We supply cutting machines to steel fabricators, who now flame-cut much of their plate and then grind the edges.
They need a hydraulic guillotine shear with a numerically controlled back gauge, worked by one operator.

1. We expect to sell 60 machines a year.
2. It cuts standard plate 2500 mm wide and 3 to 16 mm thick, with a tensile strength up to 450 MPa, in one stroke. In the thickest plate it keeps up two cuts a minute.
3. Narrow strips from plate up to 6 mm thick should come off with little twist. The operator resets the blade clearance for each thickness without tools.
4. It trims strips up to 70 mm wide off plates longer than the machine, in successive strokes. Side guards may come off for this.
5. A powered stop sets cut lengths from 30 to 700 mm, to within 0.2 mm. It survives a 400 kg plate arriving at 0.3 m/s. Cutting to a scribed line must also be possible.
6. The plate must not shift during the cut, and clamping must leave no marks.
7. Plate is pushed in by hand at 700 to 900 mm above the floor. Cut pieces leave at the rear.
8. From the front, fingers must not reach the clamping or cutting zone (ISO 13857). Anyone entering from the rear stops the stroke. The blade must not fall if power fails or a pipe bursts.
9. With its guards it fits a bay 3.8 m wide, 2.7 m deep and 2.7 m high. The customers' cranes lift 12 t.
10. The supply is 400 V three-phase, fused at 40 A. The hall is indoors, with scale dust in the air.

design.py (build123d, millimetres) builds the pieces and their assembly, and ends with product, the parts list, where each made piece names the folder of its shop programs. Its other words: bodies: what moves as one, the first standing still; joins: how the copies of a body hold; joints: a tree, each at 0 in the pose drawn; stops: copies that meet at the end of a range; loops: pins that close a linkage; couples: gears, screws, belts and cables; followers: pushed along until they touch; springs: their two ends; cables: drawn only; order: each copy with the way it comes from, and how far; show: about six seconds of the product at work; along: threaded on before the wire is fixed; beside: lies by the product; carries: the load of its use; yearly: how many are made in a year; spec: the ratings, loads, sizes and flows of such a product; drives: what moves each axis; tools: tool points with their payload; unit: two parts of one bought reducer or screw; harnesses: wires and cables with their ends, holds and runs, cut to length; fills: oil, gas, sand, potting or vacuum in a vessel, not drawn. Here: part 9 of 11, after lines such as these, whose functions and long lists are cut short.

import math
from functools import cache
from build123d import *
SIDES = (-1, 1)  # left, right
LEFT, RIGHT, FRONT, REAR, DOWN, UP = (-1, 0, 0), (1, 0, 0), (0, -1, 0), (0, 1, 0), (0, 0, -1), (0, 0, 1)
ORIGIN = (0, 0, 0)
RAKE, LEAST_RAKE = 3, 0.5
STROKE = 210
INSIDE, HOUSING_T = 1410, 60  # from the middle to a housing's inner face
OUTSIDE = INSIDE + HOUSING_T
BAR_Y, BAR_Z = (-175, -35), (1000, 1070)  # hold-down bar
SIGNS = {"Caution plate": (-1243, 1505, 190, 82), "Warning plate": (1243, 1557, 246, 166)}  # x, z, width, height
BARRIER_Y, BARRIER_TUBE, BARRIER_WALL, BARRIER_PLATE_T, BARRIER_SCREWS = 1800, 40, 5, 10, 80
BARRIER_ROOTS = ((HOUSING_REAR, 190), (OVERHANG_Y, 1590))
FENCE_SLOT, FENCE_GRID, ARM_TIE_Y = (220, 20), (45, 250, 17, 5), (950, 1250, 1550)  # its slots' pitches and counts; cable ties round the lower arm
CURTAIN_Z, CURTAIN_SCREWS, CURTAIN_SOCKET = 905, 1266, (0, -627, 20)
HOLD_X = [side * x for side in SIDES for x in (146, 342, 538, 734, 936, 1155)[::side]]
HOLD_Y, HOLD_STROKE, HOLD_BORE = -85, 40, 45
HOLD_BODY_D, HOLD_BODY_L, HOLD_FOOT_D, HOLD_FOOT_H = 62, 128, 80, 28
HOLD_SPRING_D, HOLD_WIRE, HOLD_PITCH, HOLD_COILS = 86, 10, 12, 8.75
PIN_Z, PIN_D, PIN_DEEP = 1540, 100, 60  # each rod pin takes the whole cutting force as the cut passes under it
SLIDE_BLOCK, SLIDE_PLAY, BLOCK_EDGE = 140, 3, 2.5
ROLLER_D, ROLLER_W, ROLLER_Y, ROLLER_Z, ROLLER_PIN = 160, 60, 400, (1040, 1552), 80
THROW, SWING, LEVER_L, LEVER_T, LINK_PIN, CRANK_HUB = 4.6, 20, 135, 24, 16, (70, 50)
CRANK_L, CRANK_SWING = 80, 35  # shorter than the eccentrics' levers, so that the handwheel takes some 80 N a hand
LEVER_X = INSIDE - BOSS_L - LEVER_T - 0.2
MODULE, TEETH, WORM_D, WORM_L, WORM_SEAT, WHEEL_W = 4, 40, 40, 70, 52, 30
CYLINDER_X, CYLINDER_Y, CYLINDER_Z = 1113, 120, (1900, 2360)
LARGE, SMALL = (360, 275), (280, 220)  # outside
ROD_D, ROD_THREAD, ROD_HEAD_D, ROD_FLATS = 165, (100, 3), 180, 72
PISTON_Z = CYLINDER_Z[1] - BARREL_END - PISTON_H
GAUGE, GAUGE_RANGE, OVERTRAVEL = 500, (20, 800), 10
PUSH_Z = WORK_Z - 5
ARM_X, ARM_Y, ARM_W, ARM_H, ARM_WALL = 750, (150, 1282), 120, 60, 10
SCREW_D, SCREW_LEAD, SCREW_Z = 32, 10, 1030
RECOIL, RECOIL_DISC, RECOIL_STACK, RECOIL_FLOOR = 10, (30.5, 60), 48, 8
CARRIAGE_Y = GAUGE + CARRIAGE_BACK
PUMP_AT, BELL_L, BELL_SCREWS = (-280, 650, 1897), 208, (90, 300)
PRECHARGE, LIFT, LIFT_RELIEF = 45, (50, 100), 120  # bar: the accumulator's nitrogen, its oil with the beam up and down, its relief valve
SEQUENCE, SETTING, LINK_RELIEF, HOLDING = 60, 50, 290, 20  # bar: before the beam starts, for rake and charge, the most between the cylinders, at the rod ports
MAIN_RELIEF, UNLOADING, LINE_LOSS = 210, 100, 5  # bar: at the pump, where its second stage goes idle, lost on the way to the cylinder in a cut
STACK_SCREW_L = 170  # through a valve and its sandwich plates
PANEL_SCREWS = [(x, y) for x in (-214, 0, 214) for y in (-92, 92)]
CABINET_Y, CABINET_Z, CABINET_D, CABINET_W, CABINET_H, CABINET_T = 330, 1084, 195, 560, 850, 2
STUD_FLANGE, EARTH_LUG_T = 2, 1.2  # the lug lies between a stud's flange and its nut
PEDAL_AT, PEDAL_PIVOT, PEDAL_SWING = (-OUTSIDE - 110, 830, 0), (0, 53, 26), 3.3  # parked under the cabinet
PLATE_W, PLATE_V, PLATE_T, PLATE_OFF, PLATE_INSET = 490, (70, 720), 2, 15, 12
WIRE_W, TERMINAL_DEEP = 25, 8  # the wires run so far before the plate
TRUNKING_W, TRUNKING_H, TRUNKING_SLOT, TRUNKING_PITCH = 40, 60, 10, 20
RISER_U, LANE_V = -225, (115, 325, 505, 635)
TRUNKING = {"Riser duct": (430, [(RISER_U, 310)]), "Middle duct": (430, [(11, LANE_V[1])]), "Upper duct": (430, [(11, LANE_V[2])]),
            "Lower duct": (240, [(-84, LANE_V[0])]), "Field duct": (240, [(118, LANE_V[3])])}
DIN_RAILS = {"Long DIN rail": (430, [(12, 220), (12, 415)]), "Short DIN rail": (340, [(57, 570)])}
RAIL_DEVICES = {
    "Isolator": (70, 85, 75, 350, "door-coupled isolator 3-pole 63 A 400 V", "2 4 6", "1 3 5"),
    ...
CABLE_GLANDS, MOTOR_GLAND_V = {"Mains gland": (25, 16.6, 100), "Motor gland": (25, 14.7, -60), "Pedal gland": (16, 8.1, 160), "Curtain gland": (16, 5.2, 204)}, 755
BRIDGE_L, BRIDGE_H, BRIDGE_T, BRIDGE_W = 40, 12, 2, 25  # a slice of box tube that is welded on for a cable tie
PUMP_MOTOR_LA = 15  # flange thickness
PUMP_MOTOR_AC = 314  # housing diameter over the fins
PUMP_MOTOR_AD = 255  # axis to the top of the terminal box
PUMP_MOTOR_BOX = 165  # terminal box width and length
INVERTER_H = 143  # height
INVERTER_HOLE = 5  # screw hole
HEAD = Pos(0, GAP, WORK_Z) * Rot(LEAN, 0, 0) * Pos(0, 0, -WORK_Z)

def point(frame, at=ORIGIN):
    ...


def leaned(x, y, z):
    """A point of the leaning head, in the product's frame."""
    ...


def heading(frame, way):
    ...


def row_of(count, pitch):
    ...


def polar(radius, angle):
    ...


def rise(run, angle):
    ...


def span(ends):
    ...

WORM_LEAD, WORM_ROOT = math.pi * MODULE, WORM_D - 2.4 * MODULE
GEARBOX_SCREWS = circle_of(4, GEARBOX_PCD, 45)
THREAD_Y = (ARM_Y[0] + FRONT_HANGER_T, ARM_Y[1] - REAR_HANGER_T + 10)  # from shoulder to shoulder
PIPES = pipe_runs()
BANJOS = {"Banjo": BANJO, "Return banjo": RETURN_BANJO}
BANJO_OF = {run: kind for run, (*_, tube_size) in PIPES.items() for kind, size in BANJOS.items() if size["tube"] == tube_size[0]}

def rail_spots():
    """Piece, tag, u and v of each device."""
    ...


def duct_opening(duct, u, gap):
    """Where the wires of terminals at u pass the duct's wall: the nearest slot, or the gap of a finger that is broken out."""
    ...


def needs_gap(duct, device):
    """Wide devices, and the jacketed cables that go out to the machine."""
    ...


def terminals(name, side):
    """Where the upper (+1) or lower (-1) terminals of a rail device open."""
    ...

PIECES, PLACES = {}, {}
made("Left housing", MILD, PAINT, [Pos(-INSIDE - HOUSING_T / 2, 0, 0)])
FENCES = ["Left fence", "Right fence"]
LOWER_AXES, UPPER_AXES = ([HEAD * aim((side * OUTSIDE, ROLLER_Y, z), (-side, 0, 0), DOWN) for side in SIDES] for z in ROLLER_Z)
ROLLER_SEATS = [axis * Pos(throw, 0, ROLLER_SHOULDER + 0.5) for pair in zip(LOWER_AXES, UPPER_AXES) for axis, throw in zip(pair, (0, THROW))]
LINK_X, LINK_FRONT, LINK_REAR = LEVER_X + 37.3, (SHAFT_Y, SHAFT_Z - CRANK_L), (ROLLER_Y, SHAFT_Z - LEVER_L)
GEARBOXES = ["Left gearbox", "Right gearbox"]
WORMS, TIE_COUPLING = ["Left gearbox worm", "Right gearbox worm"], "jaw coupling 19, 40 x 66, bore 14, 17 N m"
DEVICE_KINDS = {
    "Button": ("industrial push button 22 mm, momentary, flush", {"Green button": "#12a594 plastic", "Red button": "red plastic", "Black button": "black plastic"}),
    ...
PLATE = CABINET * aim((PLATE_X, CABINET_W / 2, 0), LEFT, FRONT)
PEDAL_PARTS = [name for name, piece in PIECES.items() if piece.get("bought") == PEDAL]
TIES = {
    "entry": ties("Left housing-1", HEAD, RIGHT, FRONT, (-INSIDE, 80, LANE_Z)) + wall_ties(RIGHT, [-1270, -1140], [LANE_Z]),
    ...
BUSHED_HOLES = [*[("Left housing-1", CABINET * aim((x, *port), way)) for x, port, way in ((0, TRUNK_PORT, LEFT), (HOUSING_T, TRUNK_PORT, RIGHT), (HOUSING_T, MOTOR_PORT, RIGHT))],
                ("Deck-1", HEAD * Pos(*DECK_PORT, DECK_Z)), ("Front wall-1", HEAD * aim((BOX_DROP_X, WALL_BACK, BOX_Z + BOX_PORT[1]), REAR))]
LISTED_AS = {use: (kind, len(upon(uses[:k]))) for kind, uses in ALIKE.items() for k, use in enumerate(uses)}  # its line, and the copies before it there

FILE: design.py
# ======== How it moves, holds together and is put together

def every(*names):
    return [f"{kind}-{before + k + 1}" for name in names for kind, before in [LISTED_AS.get(name, (name, 0))] for k in range(len(PLACES[name]))]


def share(k, count, *names):
    """The copies that belong to the k-th of count like units."""
    return [copy for name in names for copy in every(name)[k * len(PLACES[name]) // count:(k + 1) * len(PLACES[name]) // count]]


def half(k, *names):
    return share(k, 2, *names)


def joined(how, pieces, *others):
    """Joins each of the pieces to each of the others."""
    return [[piece, other, how] for piece in pieces for other in others]


def paired(how, name, other):
    """Joins each copy of a piece to the copy of the other piece that it belongs to."""
    return [[copy, host, how] for k, host in enumerate(every(other)) for copy in share(k, len(PLACES[other]), name)]


def bridges_on(*hosts):
    return [bridge for bridge, host in BRIDGES.items() if host in hosts]


def fittings(run, part=""):
    """A pipe's banjos, or their bolts or rings."""
    alike = [other for other in PIPES if BANJO_OF[other] == BANJO_OF[run]]
    return share(alike.index(run), len(alike), f"{BANJO_OF[run]} {part}".strip())


def joint(name, kind, on, moves, at, axis, limits=None, **more):
    return {"name": name, "type": kind, "on": on, "moves": moves, "at": at, "axis": axis, **({"range": limits} if limits else {}), **more}


def put(pieces, way, travel=150):
    return {"put": [pieces] if isinstance(pieces, str) else pieces, "from": way, "travel": travel}


def lead(pieces, *moves):
    """Several straight moves (way, length), from its place outward."""
    return {"put": [pieces] if isinstance(pieces, str) else pieces, "path": [tuple(Vector(way) * length) for way, length in moves]}


def screwed(piece, way, travel, pitch):
    return {**put(piece, way, travel), "lead": pitch, "at": point(place_of(piece))}


def place_of(copy):
    name, _, number = copy.rpartition("-")
    return PLACES[name][int(number) - 1]


def fit(pieces, travel=60, way=UP):
    """Each copy comes along its own axis; those that come the same way share a step."""
    steps = {}
    for copy in pieces:
        steps.setdefault(tuple(round(v, 6) + 0 for v in heading(place_of(copy), way)), []).append(copy)
    return [put(names, axis, travel) for axis, names in steps.items()]


def singly(pieces, travel):
    return [step for copy in pieces for step in fit([copy], travel)]


def group(name, first, *steps):
    return {"group": name, "steps": [{"put": [first] if isinstance(first, str) else first}, *steps]}


ABOVE, BELOW, BEHIND, BEFORE = (heading(HEAD, way) for way in (UP, DOWN, REAR, FRONT))
ENDS = ((0, "left", -1), (1, "right", 1))
HOLD_DOWNS, FEED_ROLLERS = range(len(HOLD_X)), range(4)
HOUSINGS = every("Left housing", "Right housing")
BRIDGES = dict(zip(every("Tie bridge"), [host for way in TIES.values() for host, _ in way]))
BOX_NUTS, HANDLE_NUTS = every("Panel nut")[:len(PANEL_SCREWS)], every("Panel nut")[len(PANEL_SCREWS):]
ROD_SET = ("Piston rod", "Eye race", "Eye clip", "Piston O ring", "Piston screw")
TIP = math.degrees(polar(THROW, SWING)[1] / span(ROLLER_Z))  # the beam tips this far each way: 0.8 mm at the edge
RAKE_DROP = round(rise(2 * CYLINDER_X, RAKE - LEAST_RAKE))
TURNS = CRANK_SWING * TEETH
GAUGE_TRAVEL = [end + side * OVERTRAVEL - GAUGE for end, side in zip(GAUGE_RANGE, SIDES)]  # from buffer to buffer
RELIEF, CUTTING_FORCE, PUMP_FLOW = MAIN_RELIEF / 10, 825e3, 72  # MPa, N, l/min of both stages
LARGE_AREA, SMALL_AREA, ROD_AREA, HOLD_AREA = (math.pi * d * d / 4 for d in (LARGE[1], SMALL[1], ROD_D, HOLD_BORE))
LIFT_FORCE = [bar / 10 * (SMALL_AREA - ROD_AREA) for bar in LIFT]
HOLDING_FORCE = HOLDING / 10 * (LARGE_AREA + SMALL_AREA - 2 * ROD_AREA)
STROKE_FORCE = (RELIEF - LINE_LOSS / 10) * LARGE_AREA - LIFT_FORCE[1] - HOLDING_FORCE  # at the relief pressure, against the full accumulator and both holding valves

BODIES = {
    "frame": HOUSINGS,
    "left rod": half(0, *ROD_SET) + every("Large piston", "Large piston seal", "Large piston strip"),
    "right rod": half(1, *ROD_SET, "Eye ball") + every("Small piston", "Small piston seal", "Small piston strip"),
    "left ball": ["Eye ball-1"],
    "right pin": half(1, "Rod pin", "Pin block", "Pin nipple"),
    "beam": every(
        "Beam plate", "Beam shelf", "Beam rib", "Beam brace", "Beam back", "Guide plate", "Left pin cheek", "Right pin cheek", "Wear plate", "Wear plate screw", "Upper blade", "Upper blade bolt",
        "Upper blade washer", "Upper blade nut", "Pin keeper", "Keeper screw", "Side roller inner", "Side roller pin", "Gauge arm", "Arm cap", "Arm screw", "Gauge rail", "Rail screw",
        "Front hanger", "Rear hanger", "Hanger screw", "Gauge buffer", "Tail bearing outer", "Thrust bearing outer", "Bearing spacer", *GEARBOXES, "Gearbox screw",
        "Gauge motor housing", "Gauge motor cowl", "Gauge motor screw", "Encoder", "Encoder screw", "Arm tongue", "Rail bed", "Shaft guard", "Shaft guard screw",
        "Sensor plate", "Gauge sensor", "Gauge sensor nut", "Gauge sensor screw") + half(0, "Rod pin", "Pin block", "Pin nipple") + bridges_on("Beam shelf-1", "Beam back-1", *every("Gauge arm")),
    "stop bar": every("Stop bar", "Stop tube", "Push rod", "Push nut"),
    "carriages": every("Recoil spring stack", "Drop post", "Carriage", "Carriage screw", "Rail block", "Ball nut", "Nut screw"),
    **{f"{end} screw": half(k, "Ball screw", "Tail bearing inner", "Thrust bearing inner", "Bearing nut", "Gearbox sleeve") for k, end, _ in ENDS},
    "gauge rotor": every("Gauge motor shaft", *WORMS, "Tie shaft", "Tie end", "Tie key", "Tie spider", "Tie hub", "Tie hub screw"),
    "handwheel": every("Worm", "Handwheel", "Handwheel hub", "Handwheel pin", "Gap dial", "Dial hands", "Dial screw"),
    "cross shaft": every("Cross shaft", "Shaft nipple", "Worm wheel", "Wheel pin", "Crank lever", "Crank pin"),
    **{f"{end} link": half(k, "Link eye", "Link rod", "Link nut", "Link screw") for k, end, _ in ENDS},
    **{f"{end} eccentric": half(k, "Eccentric", "Eccentric lever", "Eccentric key", "Lever screw") + share(2 * k + 1, 4, "Roller washer", "Roller screw", "Roller nipple") for k, end, _ in ENDS},
    **{f"rear roller {k + 1}": share(k, 4, "Rear roller", "Rear roller bush") for k in range(4)},
    **{f"{end} fork": half(k, "Roller fork", "Front pin", "Fork key", "Fork nipple", "Fork plug") for k, end, _ in ENDS},
    **{f"{end} front roller": half(k, "Front roller", "Front roller bush") for k, end, _ in ENDS},
    "side roller": every("Side roller outer"),
    **{f"plunger {k + 1}": share(k, len(HOLD_X), "Hold down plunger", "Hold down pad", "Pad screw", "Hold down buffer", "Hold down seal") for k in HOLD_DOWNS},
    **{f"feed roller {k + 1}": share(k, 4, "Feed roller", "Feed bearing outer") for k in FEED_ROLLERS},
    "pump rotor": every("Pump motor shaft", "Coupling hub", "Coupling spider", "Coupling other hub", "Coupling screw", "Pump shaft", "Pump nut"),
    "door": every("Cabinet door", "Door seal", "Hinge door leaf", "Lock body", "Isolator plate", "Isolator handle", "Handle screw", "Door nut") + half(0, "Hinge screw", "Hinge nut")
    + half(1, "Earth stud", "Earth nut") + HANDLE_NUTS,
    "lock": every("Lock spindle", "Lock tongue"),
    "treadle": every("Pedal treadle"),
}

JOINTS = [
    joint("stroke", "slide", "frame", "left rod", leaned(-CYLINDER_X, CYLINDER_Y, PISTON_Z), BELOW, [0, STROKE]),
    # The oil between the cylinders takes the right piston along with the left one; more of it lessens the rake.
    # Stroke and rake together come to one piston's stroke at most, so a flatter blade travels less
    joint("rake", "slide", "left rod", "right rod", leaned(CYLINDER_X, CYLINDER_Y, PISTON_Z), BELOW, [0, RAKE_DROP]),
    joint("beam tilt", "hinge", "left rod", "left ball", leaned(-CYLINDER_X, CYLINDER_Y, PIN_Z), BEHIND, [0, RAKE - LEAST_RAKE]),
    joint("blade gap", "hinge", "left ball", "beam", leaned(0, CYLINDER_Y, ROLLER_Z[0]), RIGHT, [-1.1 * TIP, 1.1 * TIP]),
    joint("pin float", "slide", "beam", "right pin", leaned(CYLINDER_X, CYLINDER_Y, PIN_Z), RIGHT, [-SLIDE_PLAY, SLIDE_PLAY]),
    joint("back gauge", "slide", "beam", "carriages", leaned(-ARM_X, CARRIAGE_Y, SCREW_Z), BEHIND, GAUGE_TRAVEL),
    joint("recoil", "slide", "carriages", "stop bar", leaned(-ARM_X, CARRIAGE_Y, PUSH_Z), BEHIND, [0, RECOIL]),
    *[joint(f"{end} screw", "hinge", "beam", f"{end} screw", leaned(side * ARM_X, THREAD_Y[1], SCREW_Z), BEHIND) for _, end, side in ENDS],
    joint("gauge motor", "hinge", "beam", "gauge rotor", point(place_of("Left gearbox worm-1")), RIGHT),
    joint("handwheel", "hinge", "frame", "handwheel", point(place_of("Worm-1")), BEFORE, [-TURNS, TURNS]),
    joint("cross shaft", "hinge", "frame", "cross shaft", point(place_of("Cross shaft-1")), RIGHT, [-CRANK_SWING, CRANK_SWING]),
    *[joint(f"{end} link", "hinge", "cross shaft", f"{end} link", leaned(side * LEVER_X, *LINK_FRONT), RIGHT) for _, end, side in ENDS],
    *[joint(f"{end} eccentric", "hinge", "frame", f"{end} eccentric", point(UPPER_AXES[k]), RIGHT) for k, end, _ in ENDS],
    *[joint(f"rear roller {k + 1}", "hinge", on, f"rear roller {k + 1}", point(ROLLER_SEATS[k]), RIGHT) for k, on in enumerate(("frame", "left eccentric", "frame", "right eccentric"))],
    *[joint(f"{end} fork", "slide", "frame", f"{end} fork", point(PLACES["Roller fork"][k]), BEHIND, [-1, 1]) for k, end, _ in ENDS],
    *[joint(f"{end} front roller", "hinge", f"{end} fork", f"{end} front roller", point(PLACES["Roller fork"][k]), RIGHT) for k, end, _ in ENDS],
    joint("side roller", "hinge", "beam", "side roller", point(place_of("Side roller inner-1")), BEHIND),
    *[joint(f"hold down {k + 1}", "slide", "frame", f"plunger {k + 1}", (HOLD_X[k], HOLD_Y, BAR_Z[0] - HOLD_BODY_L), DOWN, [0, HOLD_STROKE]) for k in HOLD_DOWNS],
    *[joint(f"feed roller {k + 1}", "hinge", "frame", f"feed roller {k + 1}", point(PLACES["Feed roller"][k]), RIGHT) for k in FEED_ROLLERS],
    joint("pump", "hinge", "frame", "pump rotor", PUMP_AT, RIGHT),
    joint("cabinet door", "hinge", "frame", "door", point(PLACES["Hinge fixed leaf"][0]), UP, [0, 180], after={"door lock": 90}, holds_by="hand"),
    joint("door lock", "hinge", "door", "lock", point(PLACES["Lock body"][0]), LEFT, [0, 90], holds_by=["Lock body-1", "Lock spindle-1"]),
    joint("pedal", "hinge", "frame", "treadle", point(place_of("Pedal base-1"), PEDAL_PIVOT), RIGHT, [0, PEDAL_SWING], holds_by="hand"),  # a foot, against the switch's own spring
]

JOINS = [
    # Arc welds
    *joined("weld", every("Bed plate", "Table", "Web", "Hold down bar", "Front wall", "Crown plate", "Power shelf", "Rear tie", "Chute"), *HOUSINGS),
    *[join for doubler, housing in zip(every("Throat doubler"), HOUSINGS) for join in joined("weld", [doubler], housing, "Bed plate-1")],
    *joined("weld", every("Bed plate", "Rear tie", "Chute rib"), "Chute-1"), *joined("weld", every("Feed sill"), "Blade seat-1"),
    *joined("weld", every("Bed plate", "Web", "Blade seat", "Arm pad"), "Table-1"),
    *joined("weld", every("Web", "Gusset", "Chute rib"), "Bed plate-1"),
    *joined("weld", every("Gusset"), "Table-1", "Web-1"), *joined("weld", every("Chute rib"), "Rear tie-1"),
    *joined("weld", every("Front wall", "Gallery plug"), "Hold down bar-1"), *joined("weld", every("Lamp arm"), "Front wall-1"),
    *joined("weld", every("Left cylinder seat", "Right cylinder seat", "Seat cheek", "Deck"), "Front wall-1", "Crown plate-1"),
    *joined("weld", every("Left cylinder seat", "Deck"), "Seat cheek-1"),
    *joined("weld", every("Right cylinder seat", "Deck"), "Seat cheek-2"),
    *joined("weld", every("Left cylinder seat", "Left foot", "Case end", "Case strip") + half(0, "Lifting lug", "Roller boss", "Eccentric boss"), HOUSINGS[0]),
    *joined("weld", every("Right cylinder seat", "Right foot") + half(1, "Lifting lug", "Roller boss", "Eccentric boss"), HOUSINGS[1]),
    *joined("weld", every("Case strip"), *every("Case end")),
    *joined("weld", every("Duct end"), "Cable duct-1"),
    *joined("weld", every("Crown plate", "Tank shell"), "Power shelf-1"),
    *joined("weld", every("Tank port end", "Tank end", "Tank baffle") + ["Tank boss-1"], "Tank shell-1"),
    ["Suction stub-1", "Tank port end-1", "weld"], *joined("weld", ["Tank boss-2", *every("Filter nut")], "Tank lid-1"), *joined("weld", every("Pipe post"), "Deck-1"),
    *joined("weld", every("Beam rib", "Beam brace", "Beam back", "Guide plate"), "Beam plate-1", "Beam shelf-1"),
    *[join for k, back in enumerate(every("Beam back")) for join in joined("weld", every("Beam rib")[k:k + 2], back)],
    *joined("weld", every("Beam shelf"), "Beam plate-1"),
    *joined("weld", ["Beam rib-1", "Guide plate-1"], "Left pin cheek-1"),
    *joined("weld", ["Beam rib-5", "Guide plate-2"], "Right pin cheek-1"),
    *joined("weld", every("Stop bar", "Push rod"), "Stop tube-1"),
    *paired("weld", "Large flange", "Large barrel"), *paired("weld", "Small flange", "Small barrel"),
    *paired("weld", "Lower barrier arm", "Barrier post"), *paired("weld", "Upper barrier arm", "Barrier post"),
    *[[arm, plate, "weld"] for k in range(2) for arm, plate in zip(half(k, "Lower barrier arm", "Upper barrier arm"), half(k, "Barrier plate"))],
    *[join for k in range(2) for join in joined("weld", half(k, "Lower barrier arm", "Upper barrier arm", "Barrier post"), every(*FENCES)[k])],
    *paired("weld", "Drop post", "Carriage"), *paired("weld", "Arm cap", "Gauge arm"), *paired("weld", "Tie end", "Tie shaft"),
    *paired("weld", "Arm tongue", "Gauge arm"), *paired("weld", "Rail bed", "Gauge arm"),
    *paired("weld", "Guard bar", "Left guard post"), *paired("weld", "Guard bar", "Right guard post"),
    *joined("weld", every("Box cheek", "Box back"), "Box shell-1"),
    *joined("weld", every("Cabinet floor", "Cabinet roof", "Plate post", "Cable duct"), "Cabinet shell-1"),
    ["Earth stud-1", "Cabinet shell-1", "weld"], ["Earth stud-2", "Cabinet door-1", "weld"], *[[bridge, host, "weld"] for bridge, host in BRIDGES.items()],
    # Bushes, bearing rings and pins. The hold-down springs are screwed tight onto both collars, the glands' O-rings are stretched into their grooves,
    # and the gauge motor's shaft is keyed in its worm
    *[join for k in range(2) for join in joined("press", half(k, "Lower pin", "Eccentric bush"), HOUSINGS[k])],
    *[[bush, seat, "press"] for bush, seat in zip(every("Shaft bush"), HOUSINGS + every("Shaft steady"))],
    *[join for pair in (("Lower pin", "Roller boss"), ("Rear roller bush", "Rear roller"), ("Front roller bush", "Front roller"), ("Front pin", "Roller fork"), ("Worm bush", "Case end"),
                        ("Eye race", "Piston rod"), ("Feed bearing outer", "Feed roller"), ("Tail bearing inner", "Ball screw"), ("Tail bearing outer", "Front hanger"),
                        ("Hold down pad", "Hold down plunger"), ("Stop pin", "Left housing"), ("Wheel pin", "Worm wheel"), ("Crank pin", "Crank lever"),
                        ("Hold down spring", "Hold down body"), ("Fork nipple", "Roller fork"), ("Handwheel pin", "Handwheel hub"), ("Side roller pin", "Beam plate"),
                        ("Pin block", "Rod pin"), ("Large gland O ring", "Large gland"), ("Small gland O ring", "Small gland"), ("Gauge motor shaft", "Left gearbox worm"))
      for join in paired("press", *pair)],
    *[[buffer, hanger, "glue"] for buffer, hanger in zip(every("Gauge buffer"), every("Front hanger", "Rear hanger"))],
    *[[bush, host, "press"] for bush, (host, _) in zip(every("Cable bush"), BUSHED_HOLES)],
    # The banjos' nuts drive cutting rings into the pipes, the hose is pushed on, and the bands' and clips' own screws are not drawn
    *[join for run in PIPES for join in joined("crimp", fittings(run), f"{run}-1")],
    *joined("press", every("Suction hose"), "Suction elbow-1", "Suction stub-1"), *paired("clamp", "Hose clip", "Suction hose"),
    *paired("snap", "Eye clip", "Piston rod"), *paired("crimp", "Grease pipe", "Grease union"), *paired("clamp", "Accumulator band", "Accumulator"),
    # Cabinet
    *[[device, rail, "clamp" if device.startswith("End clip") else "snap"] for device in every(*RAIL_DEVICES) for rail in every(*DIN_RAILS)
      if math.isclose(place_of(device).position.Z, place_of(rail).position.Z)],
    *[[lid, duct, "snap"] for lid, duct in zip(every("Long duct lid", "Short duct lid"), every(*TRUNKING))],
    *joined("press", half(0, "Hinge nut") + HANDLE_NUTS, "Cabinet door-1"), *joined("press", half(1, "Hinge nut"), "Cabinet shell-1"),
    *joined("press", BOX_NUTS, "Box shell-1"), *paired("press", "Lid nut", "Tank shell"),
    *joined("snap", every("Vent grille", "Fan grille"), "Cabinet shell-1"), ["Door seal-1", "Cabinet door-1", "glue"],
    ["Tie mount-1", "Cabinet shell-1", "glue"], ["Tie mount-2", "Mounting plate-1", "glue"],
    *paired("linked", "Key ring", "Key barrel"), *paired("linked", "Key ring", "Spare key"),
]


def frame_steps():
    return [
        {"put": ["Bed plate-1"]}, put("Table-1", UP), put(every("Gusset"), FRONT, 400), put("Web-1", FRONT, 400), put(every("Blade seat", "Arm pad"), UP), put(every("Feed sill"), FRONT),
        put(HOUSINGS[0], LEFT), *fit(bridges_on(HOUSINGS[0])), put("Rear tie-1", REAR), put(every("Chute rib"), UP, 30), put("Chute-1", REAR),
        put(half(0, "Throat doubler", "Roller boss", "Eccentric boss"), RIGHT),
        group("head", "Hold down bar-1", *fit(every("Gallery plug"), 60, DOWN), put("Front wall-1", UP), put(every("Seat cheek", "Lamp arm") + bridges_on("Front wall-1"), BEHIND),
              put(every("Left cylinder seat", "Right cylinder seat", "Deck"), BEHIND, 500), put(every("Pipe post"), ABOVE), *fit(bridges_on("Deck-1")),
              put("Crown plate-1", BEHIND), put("Power shelf-1", REAR), *fit(bridges_on("Power shelf-1"))),
        put("@head", RIGHT), group("right housing", HOUSINGS[1], put(half(1, "Throat doubler", "Roller boss", "Eccentric boss"), LEFT), *fit(bridges_on(HOUSINGS[1]))), put("@right housing", RIGHT),
        put(every("Left foot", "Case end") + ["Lifting lug-1"], LEFT), put(every("Case strip"), LEFT), put(every("Right foot") + ["Lifting lug-2"], RIGHT),
        group("tank", "Tank shell-1", lead(half(0, "Lid nut"), (DOWN, 10), (REAR, 60), (UP, 60)), lead(half(1, "Lid nut"), (DOWN, 10), (FRONT, 60), (UP, 60)),
              put("Tank port end-1", LEFT), put("Tank end-1", RIGHT), put("Tank baffle-1", UP, 400), put("Tank boss-1", REAR), put("Suction stub-1", LEFT)),
        put("@tank", UP, 400), put(every("Levelling screw"), UP, 80),
        *fit(["Cable bush-1", "Cable bush-4", "Cable bush-5"], 20), lead("Cable bush-2", (RIGHT, 150), (DOWN, 250), (REAR, 900)), lead("Cable bush-3", (RIGHT, 60), (UP, 600)),
        put("Lower blade-1", REAR), put("Lower blade-2", REAR), *fit(every("Lower blade bolt"), 130), *fit(every("Lower blade washer"), 25), *fit(every("Lower blade nut"), 25),
        *fit(every("Blade adjuster"), 100), *fit(every("Adjuster nut"), 30),
    ]


def hold_down_steps(k):
    body, seal, spring, plunger, pad, buffer, ring = share(k, len(HOLD_X), *[f"Hold down {part}" for part in ("body", "seal", "spring", "plunger", "pad", "buffer", "O ring")])
    return [group(f"hold down {k + 1}", plunger, put(pad, DOWN), put(every("Pad screw")[k], DOWN), put([buffer, seal], UP),
                  screwed(spring, UP, 140, HOLD_PITCH), screwed(body, UP, 120, HOLD_PITCH), put(ring, UP)),
            lead(f"@hold down {k + 1}", (DOWN, 5), (FRONT, 400))]


def cylinder_steps(k, which):
    rod, race, clip, ring, screw, ball, seal, strip, wiper = half(k, *ROD_SET, "Eye ball", "Rod seal", "Rod strip", "Rod wiper")
    part = lambda name: f"{which} {name}-1"
    return [
        group(f"{which} gland", part("gland"), put(seal, ABOVE), put(wiper, BELOW), *[{"put": [band], "in_place": "wound"} for band in (strip, part("back up ring"))],
              put(part("gland O ring"), ABOVE)),
        group(f"{which} rod", rod, put([race, ball], BEHIND), put(clip, BEHIND), put(f"@{which} gland", ABOVE, 450), put(ring, ABOVE), put(part("piston"), ABOVE),
              put([part("piston seal"), screw], ABOVE), {"put": [part("piston strip")], "in_place": "wound"}),
        group(f"{which} cylinder", part("barrel"), put(part("flange"), BELOW), put(f"@{which} rod", BELOW, 420), *fit(every(f"{which} gland screw"), 70),
              *fit(half(k, "Bleed ring")), *fit(half(k, "Bleed screw"))),
        put(f"@{which} cylinder", ABOVE, 600),
    ]


def beam_steps():
    return [
        *[lead(every(name), (RIGHT, 125), (BELOW, 250), (REAR, 1000)) for name in ("Side rail", "Side rail screw")],
        group("beam", "Beam plate-1", put("Beam shelf-1", BEHIND), put(every("Beam rib", "Beam brace", "Guide plate"), BEHIND, 450),
              put(every("Beam back", "Left pin cheek", "Right pin cheek"), ABOVE, 400),
              put(every("Side roller inner", "Side roller outer"), LEFT), put("Side roller pin-1", BEFORE),
              *fit(bridges_on("Beam shelf-1", "Beam back-1") + every("Wear plate")), *fit(every("Wear plate screw")), put("Upper blade-1", BEFORE), put("Upper blade-2", BEFORE), *fit(every("Upper blade bolt"), 130),
              *fit(every("Upper blade washer"), 45), *fit(half(0, "Upper blade nut"), 45), *fit(half(1, "Upper blade nut"), 45), lead(every("Pin block")[::2], (BEHIND, 70), (ABOVE, 300))),
        lead("@beam", (BELOW, 260), (REAR, 1100)),
        *[lead(pieces, (BEHIND, 220), (BELOW, 120), (REAR, 700)) for pieces in (every("Rod pin"), every("Pin block")[1::2], every("Pin keeper"), every("Keeper screw", "Pin nipple"))],
    ]


def sensor_steps(which, holder, way):
    steps, out = [], ((way, 100), (BELOW, 110), (REAR, 1200))
    for base, sensor, nut in zip(every(holder), every(f"{which} sensor"), every(f"{which} sensor nut")):
        steps += [group(f"unit of {sensor}", base, *fit([sensor]), *fit([nut])), lead(f"@unit of {sensor}", *out)]
    return steps + [lead(every(f"{which} sensor screw"), *out)]


def barrier_steps(k, end, side):
    return [group(f"{end} barrier", half(k, "Barrier post"), put(half(k, "Lower barrier arm", "Upper barrier arm"), FRONT), put(half(k, "Barrier plate"), FRONT),
                  put(every(FENCES[k]), (side, 0, 0)), *fit(bridges_on(*half(k, "Barrier post")))),
            put(f"@{end} barrier", REAR), lead(half(k, "Barrier screw", "Fence screw"), (REAR, 30), ((-side, 0, 0), 60), (REAR, 1000)),
            *fit(half(k, "Light curtain")), *fit(half(k, "Curtain screw"))]


def link_steps(k, end):
    eyes, nuts = half(k, "Link eye"), half(k, "Link nut")
    return [group(f"{end} link", half(k, "Link rod"), *fit(nuts, 150, DOWN), *fit(eyes, 150, LEFT)),
            put(f"@{end} link", BELOW), *fit(half(k, "Link screw")[:1], 45)]


def gap_steps():
    return [
        *fit(every("Grease union")), *[lead(pieces, (BEHIND, 120), (BELOW, 250), (REAR, 1100)) for pieces in (every("Grease pipe", "Shaft steady"), every("Steady screw"))],
        *fit(every("Shaft bush"), 80), *fit(every("Eccentric bush"), 130, DOWN), put("Stop pin-1", LEFT), put(every("Crank lever"), BELOW),
        group("cross shaft", "Cross shaft-1", put("Worm wheel-1", LEFT), *fit(every("Wheel pin"), 130)), put("@cross shaft", LEFT, 3100),
        lead(every("Crank pin"), (BEHIND, 80), (BELOW, 250), (REAR, 1000)), *link_steps(0, "left"), *link_steps(1, "right"),
        put("Worm bush-2", BEHIND, 40), screwed("Worm-1", BEFORE, 300, WORM_LEAD), put("Worm bush-1", BEFORE), *fit(every("Bush screw")),
        put(every("Handwheel", "Handwheel hub"), BEFORE), put("Handwheel pin-1", LEFT), put(every("Gap dial", "Dial hands"), BEFORE), put("Case cover-1", LEFT),
        *fit(every("Dial screw", "Case screw", "Shaft nipple", "Gear nipple")),
    ]


def guide_steps(k, end, side):
    inward, outward = (-side, 0, 0), (side, 0, 0)
    out = (BEHIND, 200), (BELOW, 100), (REAR, 500)  # under the power shelf
    one = lambda name: half(k, name)[0]
    steps = [lead(one("Eccentric lever"), *out), put(half(k, "Lower pin", "Eccentric"), outward, 280), lead(one("Eccentric key"), (inward, 85), *out),
             lead(one("Lever screw"), (ABOVE, 20), *out), *fit(half(k, "Boss screw"))]
    for n in (2 * k + 1, 2 * k + 2):
        steps += [group(f"rear roller {n}", f"Rear roller-{n}", put(f"Rear roller bush-{n}", inward)), lead(f"@rear roller {n}", (inward, 70), *out)]
    return steps + [
        lead(half(k, "Roller washer"), (inward, 40), *out), *fit(half(k, "Roller screw", "Roller nipple"), 30), *fit(half(k, "Link screw")[1:], 45),
        group(f"{end} front roller", one("Front roller"), put(one("Front roller bush"), LEFT)),
        group(f"{end} fork", one("Roller fork"), put(f"@{end} front roller", BEHIND), put(one("Front pin"), LEFT), *fit(half(k, "Fork plug", "Fork nipple"))),
        put(one("Spring housing"), BEFORE), *fit(half(k, "Housing screw"), 100), put(f"@{end} fork", BEFORE, 250), put(one("Disc spring stack"), BEFORE),
        *fit(half(k, "Fork key"), 20), put(one("Spring cover"), BEFORE), *fit(half(k, "Cover screw")),
    ]


def arm_steps(k, end):
    one = lambda name: half(k, name)[0]
    front, rear = every("Gauge buffer")[k::2]
    screws = share(k, 4, "Hanger screw") + share(k + 2, 4, "Hanger screw")
    return [
        group(f"{end} front hanger", one("Front hanger"), put(half(k, "Tail bearing outer", "Tail bearing inner"), BEHIND), put(front, BEHIND)),
        group(f"{end} rear hanger", one("Rear hanger"), put(half(k, "Thrust bearing outer", "Thrust bearing inner"), BEHIND), put(rear, BEFORE)),
        group(f"{end} screw", one("Carriage"), put(one("Drop post"), BELOW), put(half(k, "Ball screw", "Ball nut"), BEHIND, 750), *fit(half(k, "Nut screw")),
              put(f"@{end} front hanger", BEFORE), put(f"@{end} rear hanger", BEHIND), put(half(k, "Bearing nut"), BEHIND), put(half(k, "Bearing spacer"), BEHIND)),
        group(f"{end} arm", one("Gauge arm"), put(one("Arm cap"), BEHIND), put(one("Arm tongue"), ABOVE), put(one("Rail bed"), BELOW), *fit(bridges_on(one("Gauge arm"))),
              put(one("Gauge rail"), BELOW), *fit(half(k, "Rail screw")),
              put(half(k, "Rail block"), BEHIND, 600), put(f"@{end} screw", BELOW), *fit(half(k, "Carriage screw") + screws, 150)),
        lead(f"@{end} arm", (BELOW, 5), (BEHIND, 900)),
    ]


def gauge_steps():
    return [
        group("stop bar", "Stop bar-1", put("Stop tube-1", BEHIND), put(every("Push rod"), BEHIND), put(every("Recoil spring stack"), BEHIND)),
        *arm_steps(0, "left"), *arm_steps(1, "right"), lead(every("Arm screw"), (BELOW, 300), (RIGHT, 100), (REAR, 1200)), *sensor_steps("Gauge", "Sensor plate", RIGHT),
        lead("@stop bar", (BEFORE, 135), (BELOW, 260), (REAR, 650)), *fit(half(0, "Push nut")), *fit(half(1, "Push nut")),
        group("gauge drive", every("Left gearbox", "Left gearbox worm") + ["Gearbox sleeve-1"], put(every("Gauge motor housing", "Gauge motor cowl", "Gauge motor shaft"), LEFT),
              *singly(every("Gauge motor screw"), 22),
              group("tie shaft", "Tie shaft-1", *fit(every("Tie end")), *fit(every("Tie key")), *[put(half(k, "Tie hub", "Tie spider"), (side, 0, 0)) for k, _, side in ENDS]),
              put("@tie shaft", RIGHT), put("Shaft guard-1", RIGHT, 1500), put(every("Right gearbox", "Right gearbox worm") + ["Gearbox sleeve-2"], RIGHT),
              *fit(every("Tie hub screw")), put("Encoder-1", RIGHT), *fit(every("Encoder screw"))),
        put("@gauge drive", BEHIND), *fit(every("Shaft guard screw")),
        *[lead(screw, (BEHIND, 17.5), (RIGHT, math.copysign(10, x)), (BELOW, 200)) for screw, (x, _) in zip(every("Gearbox screw"), 2 * GEARBOX_SCREWS)],
    ]


def pipe_steps(run, *moves):
    banjos, rings = fittings(run), fittings(run, "ring")
    return [group(run, f"{run}-1", *fit(banjos, 40, LEFT), *fit(rings[::2], 10, DOWN), *fit(rings[1::2], 10)), lead(f"@{run}", *moves)]


def banjo_bolts(*runs):
    size = BANJOS[BANJO_OF[runs[0]]]
    return fit([bolt for run in runs for bolt in fittings(run, "bolt")], size["height"] + size["deep"] - 1)


def power_steps():
    return [
        lead("Strainer-1", (RIGHT, 30), (UP, 400)), *fit(every("Level gauge", "Drain ring")), *fit(every("Power unit nut")[:2] + every("Drain plug")), put("Lid gasket-1", UP),
        group("lid", "Tank lid-1", put("Tank boss-2", UP), *fit(every("Filter nut"))), put("@lid", UP), *fit(every("Lid screw", "Breather", "Return filter")), *fit(every("Filter screw")),
        group("pump", every("Pump housing", "Pump shaft"), put("Suction elbow-1", DOWN)),
        group("pump set", "Bell housing-1", put("@pump", RIGHT), *fit(every("Pump screw")), put(every("Coupling hub", "Coupling spider", "Coupling other hub"), LEFT, 220),
              put("Pump nut-1", LEFT, 220), put(every("Pump motor housing", "Pump motor cowl", "Pump motor shaft"), LEFT), *singly(every("Pump motor screw"), 38),
              *fit(every("Coupling screw"), 150), put("Suction hose-1", RIGHT), put(every("Hose clip"), RIGHT)),
        lead("@pump set", (LEFT, 50), (UP, 450)), *fit(every("Bell screw"), 50), lead(every("Power unit nut")[2:], (DOWN, 120), (REAR, 600)),
        *pipe_steps("Pump pipe", (ABOVE, 400)), *banjo_bolts("Pump pipe"), *fit(every("Holding valve"), 30),
        put(every("Pipe clamp")[::2], ABOVE, 300), *pipe_steps("Left link pipe", (ABOVE, 600)), *pipe_steps("Charge pipe", (ABOVE, 800)), *pipe_steps("Lift pipe", (ABOVE, 800)),
        group("accumulator", "Accumulator-1", put(every("Accumulator band"), UP, 400), put("Safety block-1", DOWN), *fit(every("Pressure gauge"))),
        put("@accumulator", UP, 800), *fit(every("Band screw"), 30), *banjo_bolts("Left link pipe", "Charge pipe", "Lift pipe"),
        *pipe_steps("Right link pipe", (ABOVE, 600)), *pipe_steps("Cutting pipe", (ABOVE, 600)), *banjo_bolts("Right link pipe", "Cutting pipe"),
        *pipe_steps("Return pipe", (ABOVE, 400)), *banjo_bolts("Return pipe"), put(every("Pipe clamp")[1::2], ABOVE, 300), *fit(every("Pipe clamp screw")),
        put(every("Main relief valve", "Link relief valve", "Return relief valve"), ABOVE), put(every("Setting relief valve", "Rake throttle", "Dump valve"), ABOVE),
        put(every("Check valve"), ABOVE), put(every("Main valve", "Main solenoid"), ABOVE), *[put(half(k, "Setting valve", "Setting solenoid"), ABOVE) for k in range(2)],
        *fit(every("Main valve screw", "Setting valve screw"), STACK_SCREW_L + 10),
    ]


def table_steps():
    steps = [put(every("Feed bracket"), FRONT), *fit(every("Bracket screw"), 120)]
    for k in FEED_ROLLERS:
        rings = [share(2 * k + n, 8, "Feed bearing outer", "Feed bearing inner") for n in range(2)]
        steps += [group(f"feed roller {k + 1}", f"Feed roller-{k + 1}", put(rings[0], LEFT), put(rings[1], RIGHT), *fit(share(k, 4, "Feed shim"))),
                  put(f"@feed roller {k + 1}", UP, 70), put(f"Feed axle-{k + 1}", LEFT if k < 2 else RIGHT, 850)]
    for k, end, side in ENDS:
        steps += [group(f"{end} guard", half(k, "Left guard post"), put(half(k, "Guard bar"), RIGHT), put(half(k, "Right guard post"), RIGHT))]
        steps += [group(f"{end} wire post", half(k, "Wire screw"), *fit(half(k, "Wire nut"), 30, DOWN)), put(f"@{end} wire post", (-side, 0, 0), 35)]
    steps += [lead(every("Axle screw", "Arm stud"), (UP, 100), (FRONT, 400)),
              group("front guard", "Finger screen-1", put("@left guard", FRONT), put("@right guard", FRONT), *fit(every("Screen screw"))), put("@front guard", FRONT, 300)]
    return steps + [*fit(every("Guard screw"), 35), put("Throat guard-1", LEFT), put("Throat guard-2", RIGHT),
                    *fit(every("Access cover", "Gap scale", "Wall nipple", *SIGNS)), *fit(every("Cover plate screw", "Sign screw"), 15)]


def electric_steps():
    return [
        group("cabinet", "Cabinet shell-1", put(every("Plate post"), LEFT, 200), *fit(half(1, "Hinge nut") + ["Earth stud-1"]), put("Cabinet floor-1", DOWN), put("Cabinet roof-1", UP),
              put("Cable duct-1", FRONT), put("Duct end-1", FRONT), *fit(every(*CABLE_GLANDS) + ["Grommet-1", "Tie mount-1"] + half(0, "Earth nut")),
              *fit(every("Large lock nut", "Small lock nut")), *fit(every("Vent grille", "Vent mat"))),
        put("@cabinet", LEFT), *fit(every("Cabinet screw"), 220), lead("Earth screw-1", (LEFT, 40), (REAR, 60), (LEFT, 180)),
        group("mounting plate", "Mounting plate-1", *fit(every(*DIN_RAILS)), *fit(every("DIN rail screw")), *singly(every(*list(RAIL_DEVICES)[:-1]), 20),
              put(every("End clip")[::2], REAR), put(every("End clip")[1::2], FRONT),
              put(every("Inverter sink", "Inverter housing"), LEFT), *fit(every("Inverter screw", "Tie comb", *TRUNKING) + ["Tie mount-2"]), *fit(every("Duct screw"), 80)),
        put("@mounting plate", LEFT, 220), *fit(every("Plate screw"), 220), *fit(every("Fan grille", "Fan mat", "Fan")), put(every(*PEDAL_PARTS), LEFT),
        group("control box", "Box shell-1", *fit(BOX_NUTS, 20), put("Box back-1", BEHIND), put("Box cheek-1", LEFT), put("Box cheek-2", RIGHT), put("Grommet-2", BEHIND)),
        put("@control box", BEFORE), *fit(every("Box screw"), 120),
        group("panel", "Control panel-1", *fit(every("Controller", "Keypad", "Display", "Arrow key", "Stop key", "Run key")), *fit(every("Controller nut")),
              *[step for kind, (_, operators) in DEVICE_KINDS.items() for step in fit(every(f"{kind} bezel", *operators)) + fit(every(f"{kind} contacts"), 60, DOWN)]),
        put("@panel", heading(place_of("Control panel-1"), UP)), *fit(every("Panel screw")), *fit(every("Long duct lid", "Short duct lid"), 160),
        group("door", "Cabinet door-1", *fit(half(0, "Hinge nut") + HANDLE_NUTS), put(["Earth stud-2", "Door seal-1"], RIGHT), put(every("Lock body", "Lock spindle"), LEFT),
              *fit(every("Door nut") + half(1, "Earth nut")), put("Lock tongue-1", RIGHT)),
        lead("@door", (FRONT, 14), (LEFT, 150)), put(every("Isolator plate", "Isolator handle"), LEFT), *fit(every("Handle screw")),
        *[put(half(k, "Hinge fixed leaf", "Hinge door leaf"), FRONT) for k in range(2)], *fit(every("Hinge screw")),
        put(every("Spare key"), FRONT), {"put": every("Key ring"), "in_place": "threaded"},
    ]


ORDER = [
    *frame_steps(), *[step for k in HOLD_DOWNS for step in hold_down_steps(k)], *[lead(every("Hold down screw")[k::2], (DOWN, 70), (way, 400)) for k, way in enumerate((FRONT, REAR))],
    *[lead(every(name), (ABOVE, 20), (REAR, 1200)) for name in ("Line lamp", "Lamp screw")], *sensor_steps("Beam", "Sensor bracket", BEHIND),
    group("manifold", "Manifold-1", *fit(every("Sequence valve", "Gauge cock")), *fit(every("Pump gauge"))),
    put("@manifold", ABOVE, 350), *fit(every("Manifold screw"), 140), *pipe_steps("Clamp pipe", (ABOVE, 1000)), *banjo_bolts("Clamp pipe"), *gap_steps(),
    *cylinder_steps(0, "Large"), *cylinder_steps(1, "Small"), *fit(every("Cylinder bolt"), 150), *beam_steps(), *[step for end in ENDS for step in guide_steps(*end)],
    *gauge_steps(), *power_steps(), *table_steps(),
    *[step for end in ENDS for step in barrier_steps(*end)], *fit(every("Rear stop box", "Rear mushroom", "Rear reset key")), *fit(every("Rear box screw")), *electric_steps(),
]


# ======== Wiring
# 400 V three-phase, 32 A, comes through the cabinet's floor to the isolator Q0.
# Pump motor, 29 A: breaker Q1, line, delta and star contactors K1 to K3, timer K4, overload relay F1.
# Gauge motor, 1.4 A: breaker Q2 and inverter T1. 24 V, 10 A: breaker Q3, supply G1, and Q4, which gives 4 A to the controls and 4 A to the coils.
# Light curtain and the stop buttons at the rear, on the pedal and on the panel lie in series on two channels. They drop the safety relay K5: one contact frees the valves, and the
# other the pump's contactors and the inverter's torque, so that either alone stops the stroke. It resets only once K1 has fallen off.
# Once broken, the curtain stays off until the key at the rear post restarts it. The key is out of reach from inside, has the whole fenced floor in view,
# and goes with whoever steps in; the panel's reset alone starts nothing.
# The cabinet's fan, 0.2 A behind the fuse XF, draws off some 100 W of losses.
# The controller reads pedal, encoder and six end sensors, and works the inverter and, by relays KV1 to KV6, six solenoids of 1.5 A:
# Y1 cuts, Y2 builds pressure for setting, Y3 and Y4 set the rake, Y5 and Y6 charge and empty the accumulator. A selector works the two line lamps of 0.5 A.

# Each net of the mounting plate: its wire, its current, and the terminals that it runs to in turn; two wires of one size share a twin ferrule, and an earth terminal takes one
PLATE_NETS = [
    *[net for k, phase in enumerate(("L1", "L2", "L3")) for into, out in [(2 * k + 1, 2 * k + 2)] for net in (
        (phase, "10 mm2 black", 32, f"Q0.{out} Q1.{into} Q2.{into}" + f" Q3.{into}" * (k < 2)),
        (f"pump {phase}", "6 mm2 black", 17, f"K1.{into} Q1.{out} K2.{into}"),
        ("UVW"[k] + "0", "6 mm2 black", 17, f"K1.{out} F1.{out}"),
        ("UVW"[k] + "1", "6 mm2 black", 17, f"F1.{into} XM.{k + 1}a"),
        ("WUV"[k] + "2", "6 mm2 black", 17, f"K3.{out} K2.{out} XM.{k + 4}a"),
        (f"gauge {phase}", "1.5 mm2 black", 3, f"Q2.{out} T1.{phase}"),
        (f"gauge {'UVW'[k]}", "1.5 mm2 black", 1.4, f"T1.{'UVW'[k]} XG.{k + 1}a"))],
    ("star", "6 mm2 black", 10, "K3.3 K3.1 K3.5"), ("supply L1", "1.5 mm2 black", 1, "Q3.2 G1.L1"), ("supply L2", "1.5 mm2 black", 1, "Q3.4 G1.L2"),
    ("PE", "10 mm2 green-yellow", 0, "XE.3 frame.1"), *[("PE", "6 mm2 green-yellow", 0, pins) for pins in ("XE.2 XB.1a", "XB.1 XM.7a")],
    *[("PE", "1.5 mm2 green-yellow", 0, pins) for pins in ("XE.1 G1.PE", "XB.2 T1.PE", "XB.3 XG.4a", "XB.4 XC1.1a", "XB.3a XP.7")],
    ("24 V", "1.5 mm2 blue", 4, "G1.P1 Q4.1"), ("24 V", "1.5 mm2 blue", 4, "G1.P2 Q4.3"), ("0 V>PE", "1.5 mm2 green-yellow", 0, "G1.M2 XB.2a"),
    ("+24", "0.75 mm2 blue", 3, "Q4.2 XP.1 XR.1 K5.A1 XF.1a XC1.2a XS.1a"), ("coils", "0.75 mm2 blue", 3.5, "K5.13 Q4.4 K5.23"),
    ("safe valves", "0.75 mm2 blue", 3, "K5.14 KV6.11 KV5.11 KV4.11 KV3.11 KV2.11 KV1.11"), ("safe motors", "0.75 mm2 blue", 0.5, "K5.24 XC1.4a T1.STO"),
    ("0 V", "0.75 mm2 white", 1, "G1.M1 K1.A2 K2.A2 K3.A2 K4.A2 K5.A2 KV1.A2 KV2.A2 KV3.A2 KV4.A2 KV5.A2 KV6.A2 XR.3"),
    ("0 V", "1.5 mm2 white", 6, "G1.M2 T1.COM XF.2a XC1.3a XV1.2a XV2.2a XV3.2a XV4.2a XV5.2a XV6.2a XL1.2a XL2.2a XS.2a"),
    *[(net, "0.75 mm2 blue", 0.5, pins) for net, pins in {
        "curtain 1": "XR.2 XP.3", "curtain 2": "XR.4 XP.5", "chain 1": "XP.4 XC2.1a", "chain 2": "XP.6 XC2.2a", "stop 1": "XC2.3a K5.S12", "stop 2": "XC2.4a K5.S22",
        "reset": "XC3.1a K1.21", "dropped": "K1.22 K5.S34",
        "hold": "XC3.2a K1.13", "start": "XC3.3a K1.14 F1.96", "line": "F1.95 K4.A1 K1.A1", "to star": "K4.18 K2.21", "star coil": "K2.22 K3.A1",
        "to delta": "K4.28 K3.21", "delta coil": "K3.22 K2.A1", "light": "XC3.4a XL1.1a XL2.1a", "pedal": "XP.2 XC4.1a",
        "forward": "XC4.2a T1.FWD", "back": "XC4.3a T1.REV", "slow": "XC4.4a T1.SLOW"}.items()],
    *[net for k in range(6) for net in ((f"out {k + 1}", "0.75 mm2 blue", 0.1, f"XC{5 + k // 4}.{1 + k % 4}a KV{k + 1}.A1"),
                                        (f"valve {k + 1}", "0.75 mm2 blue", 1.5, f"KV{k + 1}.14 XV{k + 1}.1a"))],
]
# The same from the top rail to the control box; "cabinet" and "panel" are plugs of the controller
DEVICE_TAGS = "power on start halt mode light flatter steeper reset charge jog stop".split()
BOX_NETS = [
    ("PE", "0.75 mm2 green-yellow", 0, "XC1.1 cabinet.1"), ("0 V", "0.5 mm2 white", 1, "power.2 XC1.3 cabinet.3"),
    ("+24", "0.5 mm2 blue", 2, "cabinet.2 XC1.2 reset.1 charge.1 mode.1 light.1 power.1 flatter.1 steeper.1 jog.1"),
    *[(net, "0.5 mm2 blue", 0.5, pins) for net, pins in {
        "safe motors": "on.1 XC1.4 cabinet.4", "chain 1": "XC2.1 stop.1", "stop 1": "stop.2 XC2.3", "chain 2": "XC2.2 stop.3", "stop 2": "stop.4 XC2.4", "reset": "reset.2 XC3.1",
        "on": "on.2 halt.1", "hold": "halt.2 start.1 XC3.2", "start": "start.2 XC3.3", "light": "light.2 XC3.4"}.items()],
    *[(net, "0.5 mm2 blue", 0.1, f"XC{4 + k // 4}.{1 + k % 4} cabinet.{5 + k}") for k, net in enumerate(["pedal", "forward", "back", "slow"] + [f"out {n + 1}" for n in range(6)])],
    *[(tag, "0.5 mm2 blue", 0.1, f"{tag}.2 panel.{k + 1}") for k, tag in enumerate(("mode", "flatter", "steeper", "charge", "jog"))],
]
PLATE_FITTED, CURTAIN_FITTED = every("Plate screw")[0], every("Curtain screw")[-1]
INVERTER_PINS = {"T1 power": (75, "L1 L2 L3 PE U V W"), "T1 control": (115, "FWD REV SLOW STO COM")}
TAGGED = {tag: (name, copy) for name in RAIL_DEVICES for copy, (_, tag, *_) in zip(every(name), [spot for spot in rail_spots() if spot[0] == name]) if tag}

def cable_end(copy, by, at, out, row=None, exit=None, pins=None):
    """All is given in the copy's coordinates."""
    place = place_of(copy)
    ways = {key: heading(place, way) for key, way in (("out", out), ("row", row), ("exit", exit)) if way}
    return {"on": copy, "by": by, "at": point(place, at), **ways, **({"pins": {pin: point(place, spot) for pin, spot in pins.items()}} if pins else {})}


def terminal_end(tag, side):
    name, copy = TAGGED[tag]
    return cable_end(copy, "ferrule", (0, side * RAIL_DEVICES[name][1] / 2, WIRE_W), (0, side, 0), RIGHT, pins=terminals(name, side))


def breakout(frame, at, along):
    return {"at": point(frame, at), "along": heading(frame, along)}


def tied(way, *bundles):
    """The ties of a way of bridges; the last diameter given holds for the rest of them."""
    bridges = [bridge for bridge, name in zip(BRIDGES, [name for name in TIES for _ in TIES[name]]) if name == way]
    return {f"{way} {k + 1}": {"tie": bridge, **breakout(place_of(bridge), (0, 0, BRIDGE_H + bundles[min(k, len(bundles) - 1)] / 2), RIGHT)} for k, bridge in enumerate(bridges)}


def along(way):
    return [f"{way} {k + 1}" for k in range(len(TIES[way]))]


def gripped(gland):
    return {"by": f"{gland}-1", **breakout(place_of(f"{gland}-1"), (0, 0, 17), UP)}


def later(step, stations):
    return {name: {**station, "after": step} for name, station in stations.items()}


def dressed(*via):
    return {"via": via, "dressed": True}


def wrapped(*via):
    return {"via": via, "cover": "spiral"}


def cable(kind, start, end, amps, *cores, **more):
    """Each core is "net, pin, pin, colour"."""
    return {"kind": kind, "from": start, "to": end, "cores": [[*core.split(", "), amps * (not core.startswith("PE"))] for core in cores], **more}


def chained(nets, ends):
    """The wires from each terminal of a net to the next."""
    owner = {f"{name.split()[0]}.{pin}": f"{name}.{pin}" for name, end in ends.items() for pin in end.get("pins", ())}
    return [[net, owner.get(a, a), owner.get(b, b), size, amps] for net, size, amps, pins in nets for a, b in zip(pins.split(), pins.split()[1:])]


def harness(name, after, ends, holds, runs, **conductors):
    """A stretch for which no length is given is cut to its way, with a little slack."""
    stations, measured = {**ends, **holds}, []
    for run in [run if isinstance(run, dict) else {"via": run} for run in runs]:
        via, between = [run["via"][0]], []
        for item in run["via"][1:]:
            if not isinstance(item, str):
                between.append(item)
                continue
            if all(isinstance(lead_point, tuple) for lead_point in between):
                way = [stations[via[-1]]["at"], *between, stations[item]["at"]]
                ferrules = sum(stations[station].get("by") == "ferrule" for station in (via[-1], item))
                between.insert(0, round(1.003 * sum(map(math.dist, way, way[1:])) - 4 * ferrules))
            via, between = [*via, *between, item], []
        measured.append({**run, "via": via})
    return {"name": name, "after": after, "ends": ends, "holds": holds, "runs": measured, **conductors}


def duct_branches(duct, ends, toward):
    """Leads rows of terminals through the duct's wall. Gives its breakouts, from the blind end on toward lower (-1) or higher (+1) u, and the runs."""
    lane, holds, runs = TRUNKING[duct][1][0][1], {}, []
    rows = [(name, TAGGED.get(name.split()[0]), *point(PLATE.inverse() * place_of(end["on"]))) for name, end in ends.items()]
    rows = sorted([(round(duct_opening(duct, u, not device or needs_gap(duct, device[0]))), name, device, v) for name, device, u, v, _ in rows], reverse=toward < 0)
    for k, (slot, name, device, v) in enumerate(rows):
        fork = rows[max(k, 1)][0]
        holds[f"slot {lane} {fork}"] = breakout(PLATE, (fork, lane, WIRE_W), RIGHT)
        out = math.copysign(1, v - lane)
        way = [(slot + 6 * toward, lane + 6 * out)] * (fork != slot) + [(slot, lane + out * (TRUNKING_W / 2 + (3 if device else 15)))]
        stiff = duct == "Field duct" and device[0] == "Terminal pair"
        runs.append([f"slot {lane} {fork}", name] if stiff else dressed(f"slot {lane} {fork}", *[point(PLATE, (*at, WIRE_W)) for at in way], name))
    return holds, [*runs, list(holds)]


def plate_harness():
    """The riser links the three ducts between the rails."""
    ends = {f"{tag} {where}": terminal_end(tag, side) for tag in TAGGED for where, side in (("upper", 1), ("lower", -1))}
    ends["K3 star"] = {**ends["K3 upper"], "pins": {"1": ends["K3 upper"]["pins"].pop("1")}}
    for name, (w, pins) in INVERTER_PINS.items():
        low, pins = 2.5 * INVERTER_HOLE - INVERTER_H / 2, pins.split()
        ends[name] = cable_end("Inverter housing-1", "ferrule", (0, low, w), FRONT, RIGHT, pins={pin: (u, low, w) for pin, u in zip(pins, row_of(len(pins), 7))})
    wires, holds, runs = chained(PLATE_NETS, ends), {"riser": breakout(PLATE, (RISER_U, LANE_V[1], WIRE_W), REAR)}, []
    used = {name: [at for pin, at in end["pins"].items() if any(f"{name}.{pin}" in wire for wire in wires)] for name, end in ends.items()}
    ends = {name: {**ends[name], "at": tuple(sum(axis) / len(axis) for axis in zip(*spots))} for name, spots in used.items() if spots}
    lane_of = lambda end: min(LANE_V[:3], key=lambda lane: abs(CABINET_Z + lane - end["at"][2]))
    for duct, lane in zip(("Lower duct", "Middle duct", "Upper duct"), LANE_V):
        slots, branches = duct_branches(duct, {name: end for name, end in ends.items() if lane_of(end) == lane}, -1)
        holds |= slots
        runs += [*branches, dressed("riser", *[point(PLATE, (RISER_U, lane, WIRE_W))] * (duct != "Middle duct"), list(slots)[-1])]
        if duct == "Middle duct":
            runs.append([list(slots)[0], 142, point(PLATE, (PLATE_W / 2 + 10, lane + 5, WIRE_W - 10)), "frame"])
    ends |= later(PLATE_FITTED, {"frame": cable_end("Earth screw-1", "ring M8", ORIGIN, REAR, UP)})
    return harness("Mounting plate", every("Duct screw")[0], ends, holds, runs, wires=wires)


def door_bond():
    ends = {name: cable_end(stud, "ring M6", (0, 0, STUD_FLANGE), FRONT, UP) for name, stud in zip(("shell", "door"), every("Earth stud"))}
    return harness("Door bond", "Hinge screw-1", ends, {}, [["shell", 300, "door"]], wires=[["PE", "shell.1", "door.1", "4 mm2 green-yellow flex"]])


def mains_lead():
    u, phases = CABLE_GLANDS["Mains gland"][2], list(zip(("L1", "L2", "L3"), "135", ("brown", "black", "grey")))
    ends = {"supply": {"by": "open", "at": (-OUTSIDE - 40, CABINET_Y + CABINET_W / 2 - u, 5), "out": UP}, "jacket": {"by": "strip", **breakout(PLATE, (u, 60, WIRE_W), REAR)},
            "Q0": terminal_end("Q0", -1), "XE": terminal_end("XE", -1)}
    return harness("Mains lead", PLATE_FITTED, ends, {**tied("mains", 16.6), "gland": gripped("Mains gland")},
                   [["supply", *along("mains")[::-1], 280, "gland", "jacket", "Q0"], ["jacket", 140, "XE"]],
                   cables=[cable("4x10 cable", "supply", "jacket", 32, *[f"{net}, {net}, {net}, {colour}" for net, _, colour in phases], "PE, PE, PE, green-yellow")],
                   wires=[*[[net, f"jacket.{net}", f"Q0.{pin}", f"10 mm2 {colour}", 32] for net, pin, colour in phases], ["PE", "jacket.PE", "XE.1a", "10 mm2 green-yellow"]])


def motor_entry(copy, box, top, body, flange):
    """The cable entry in the side of a motor's terminal box."""
    return cable_end(copy, "lead", (box / 2 + 3, top / 2 + body / 4 - 4, -0.19 * body - flange - 0.62 * box), RIGHT)


def pump_lead():
    ends = {"XM": terminal_end("XM", 1), "M1": motor_entry("Pump motor housing-1", PUMP_MOTOR_BOX, PUMP_MOTOR_AD, PUMP_MOTOR_AC, PUMP_MOTOR_LA)}
    cores = [f"{net}, {k + 1}, {net}, black" for k, net in enumerate("U1 V1 W1 W2 U2 V2".split())]
    return harness("Pump motor lead", PLATE_FITTED, ends, {**tied("motor", 14.7), "gland": gripped("Motor gland")},
                   [["XM", 195, "gland", 450, *along("motor"), 159, "M1"]], cables=[cable("7x4 cable", "XM", "M1", 17, *cores, "PE, 7, PE, green-yellow")])


def curtain_way(k):
    """A light curtain's plug, and the ties round the barrier's lower arm."""
    side, arm = SIDES[k], f"Lower barrier arm-{k + 1}"
    plug = {**cable_end(f"Light curtain-{k + 1}", ("M12 5", "M12 4")[k], CURTAIN_SOCKET, FRONT), "exit": FRONT}
    x, z = side * (INSIDE + HOUSING_T / 2), BARRIER_ROOTS[0][1] + BARRIER_TUBE / 2 + 2.6
    return plug, {f"barrier {n + 1}": {"tie": arm, "at": (x, y, z), "along": REAR} for n, y in enumerate(ARM_TIE_Y)}
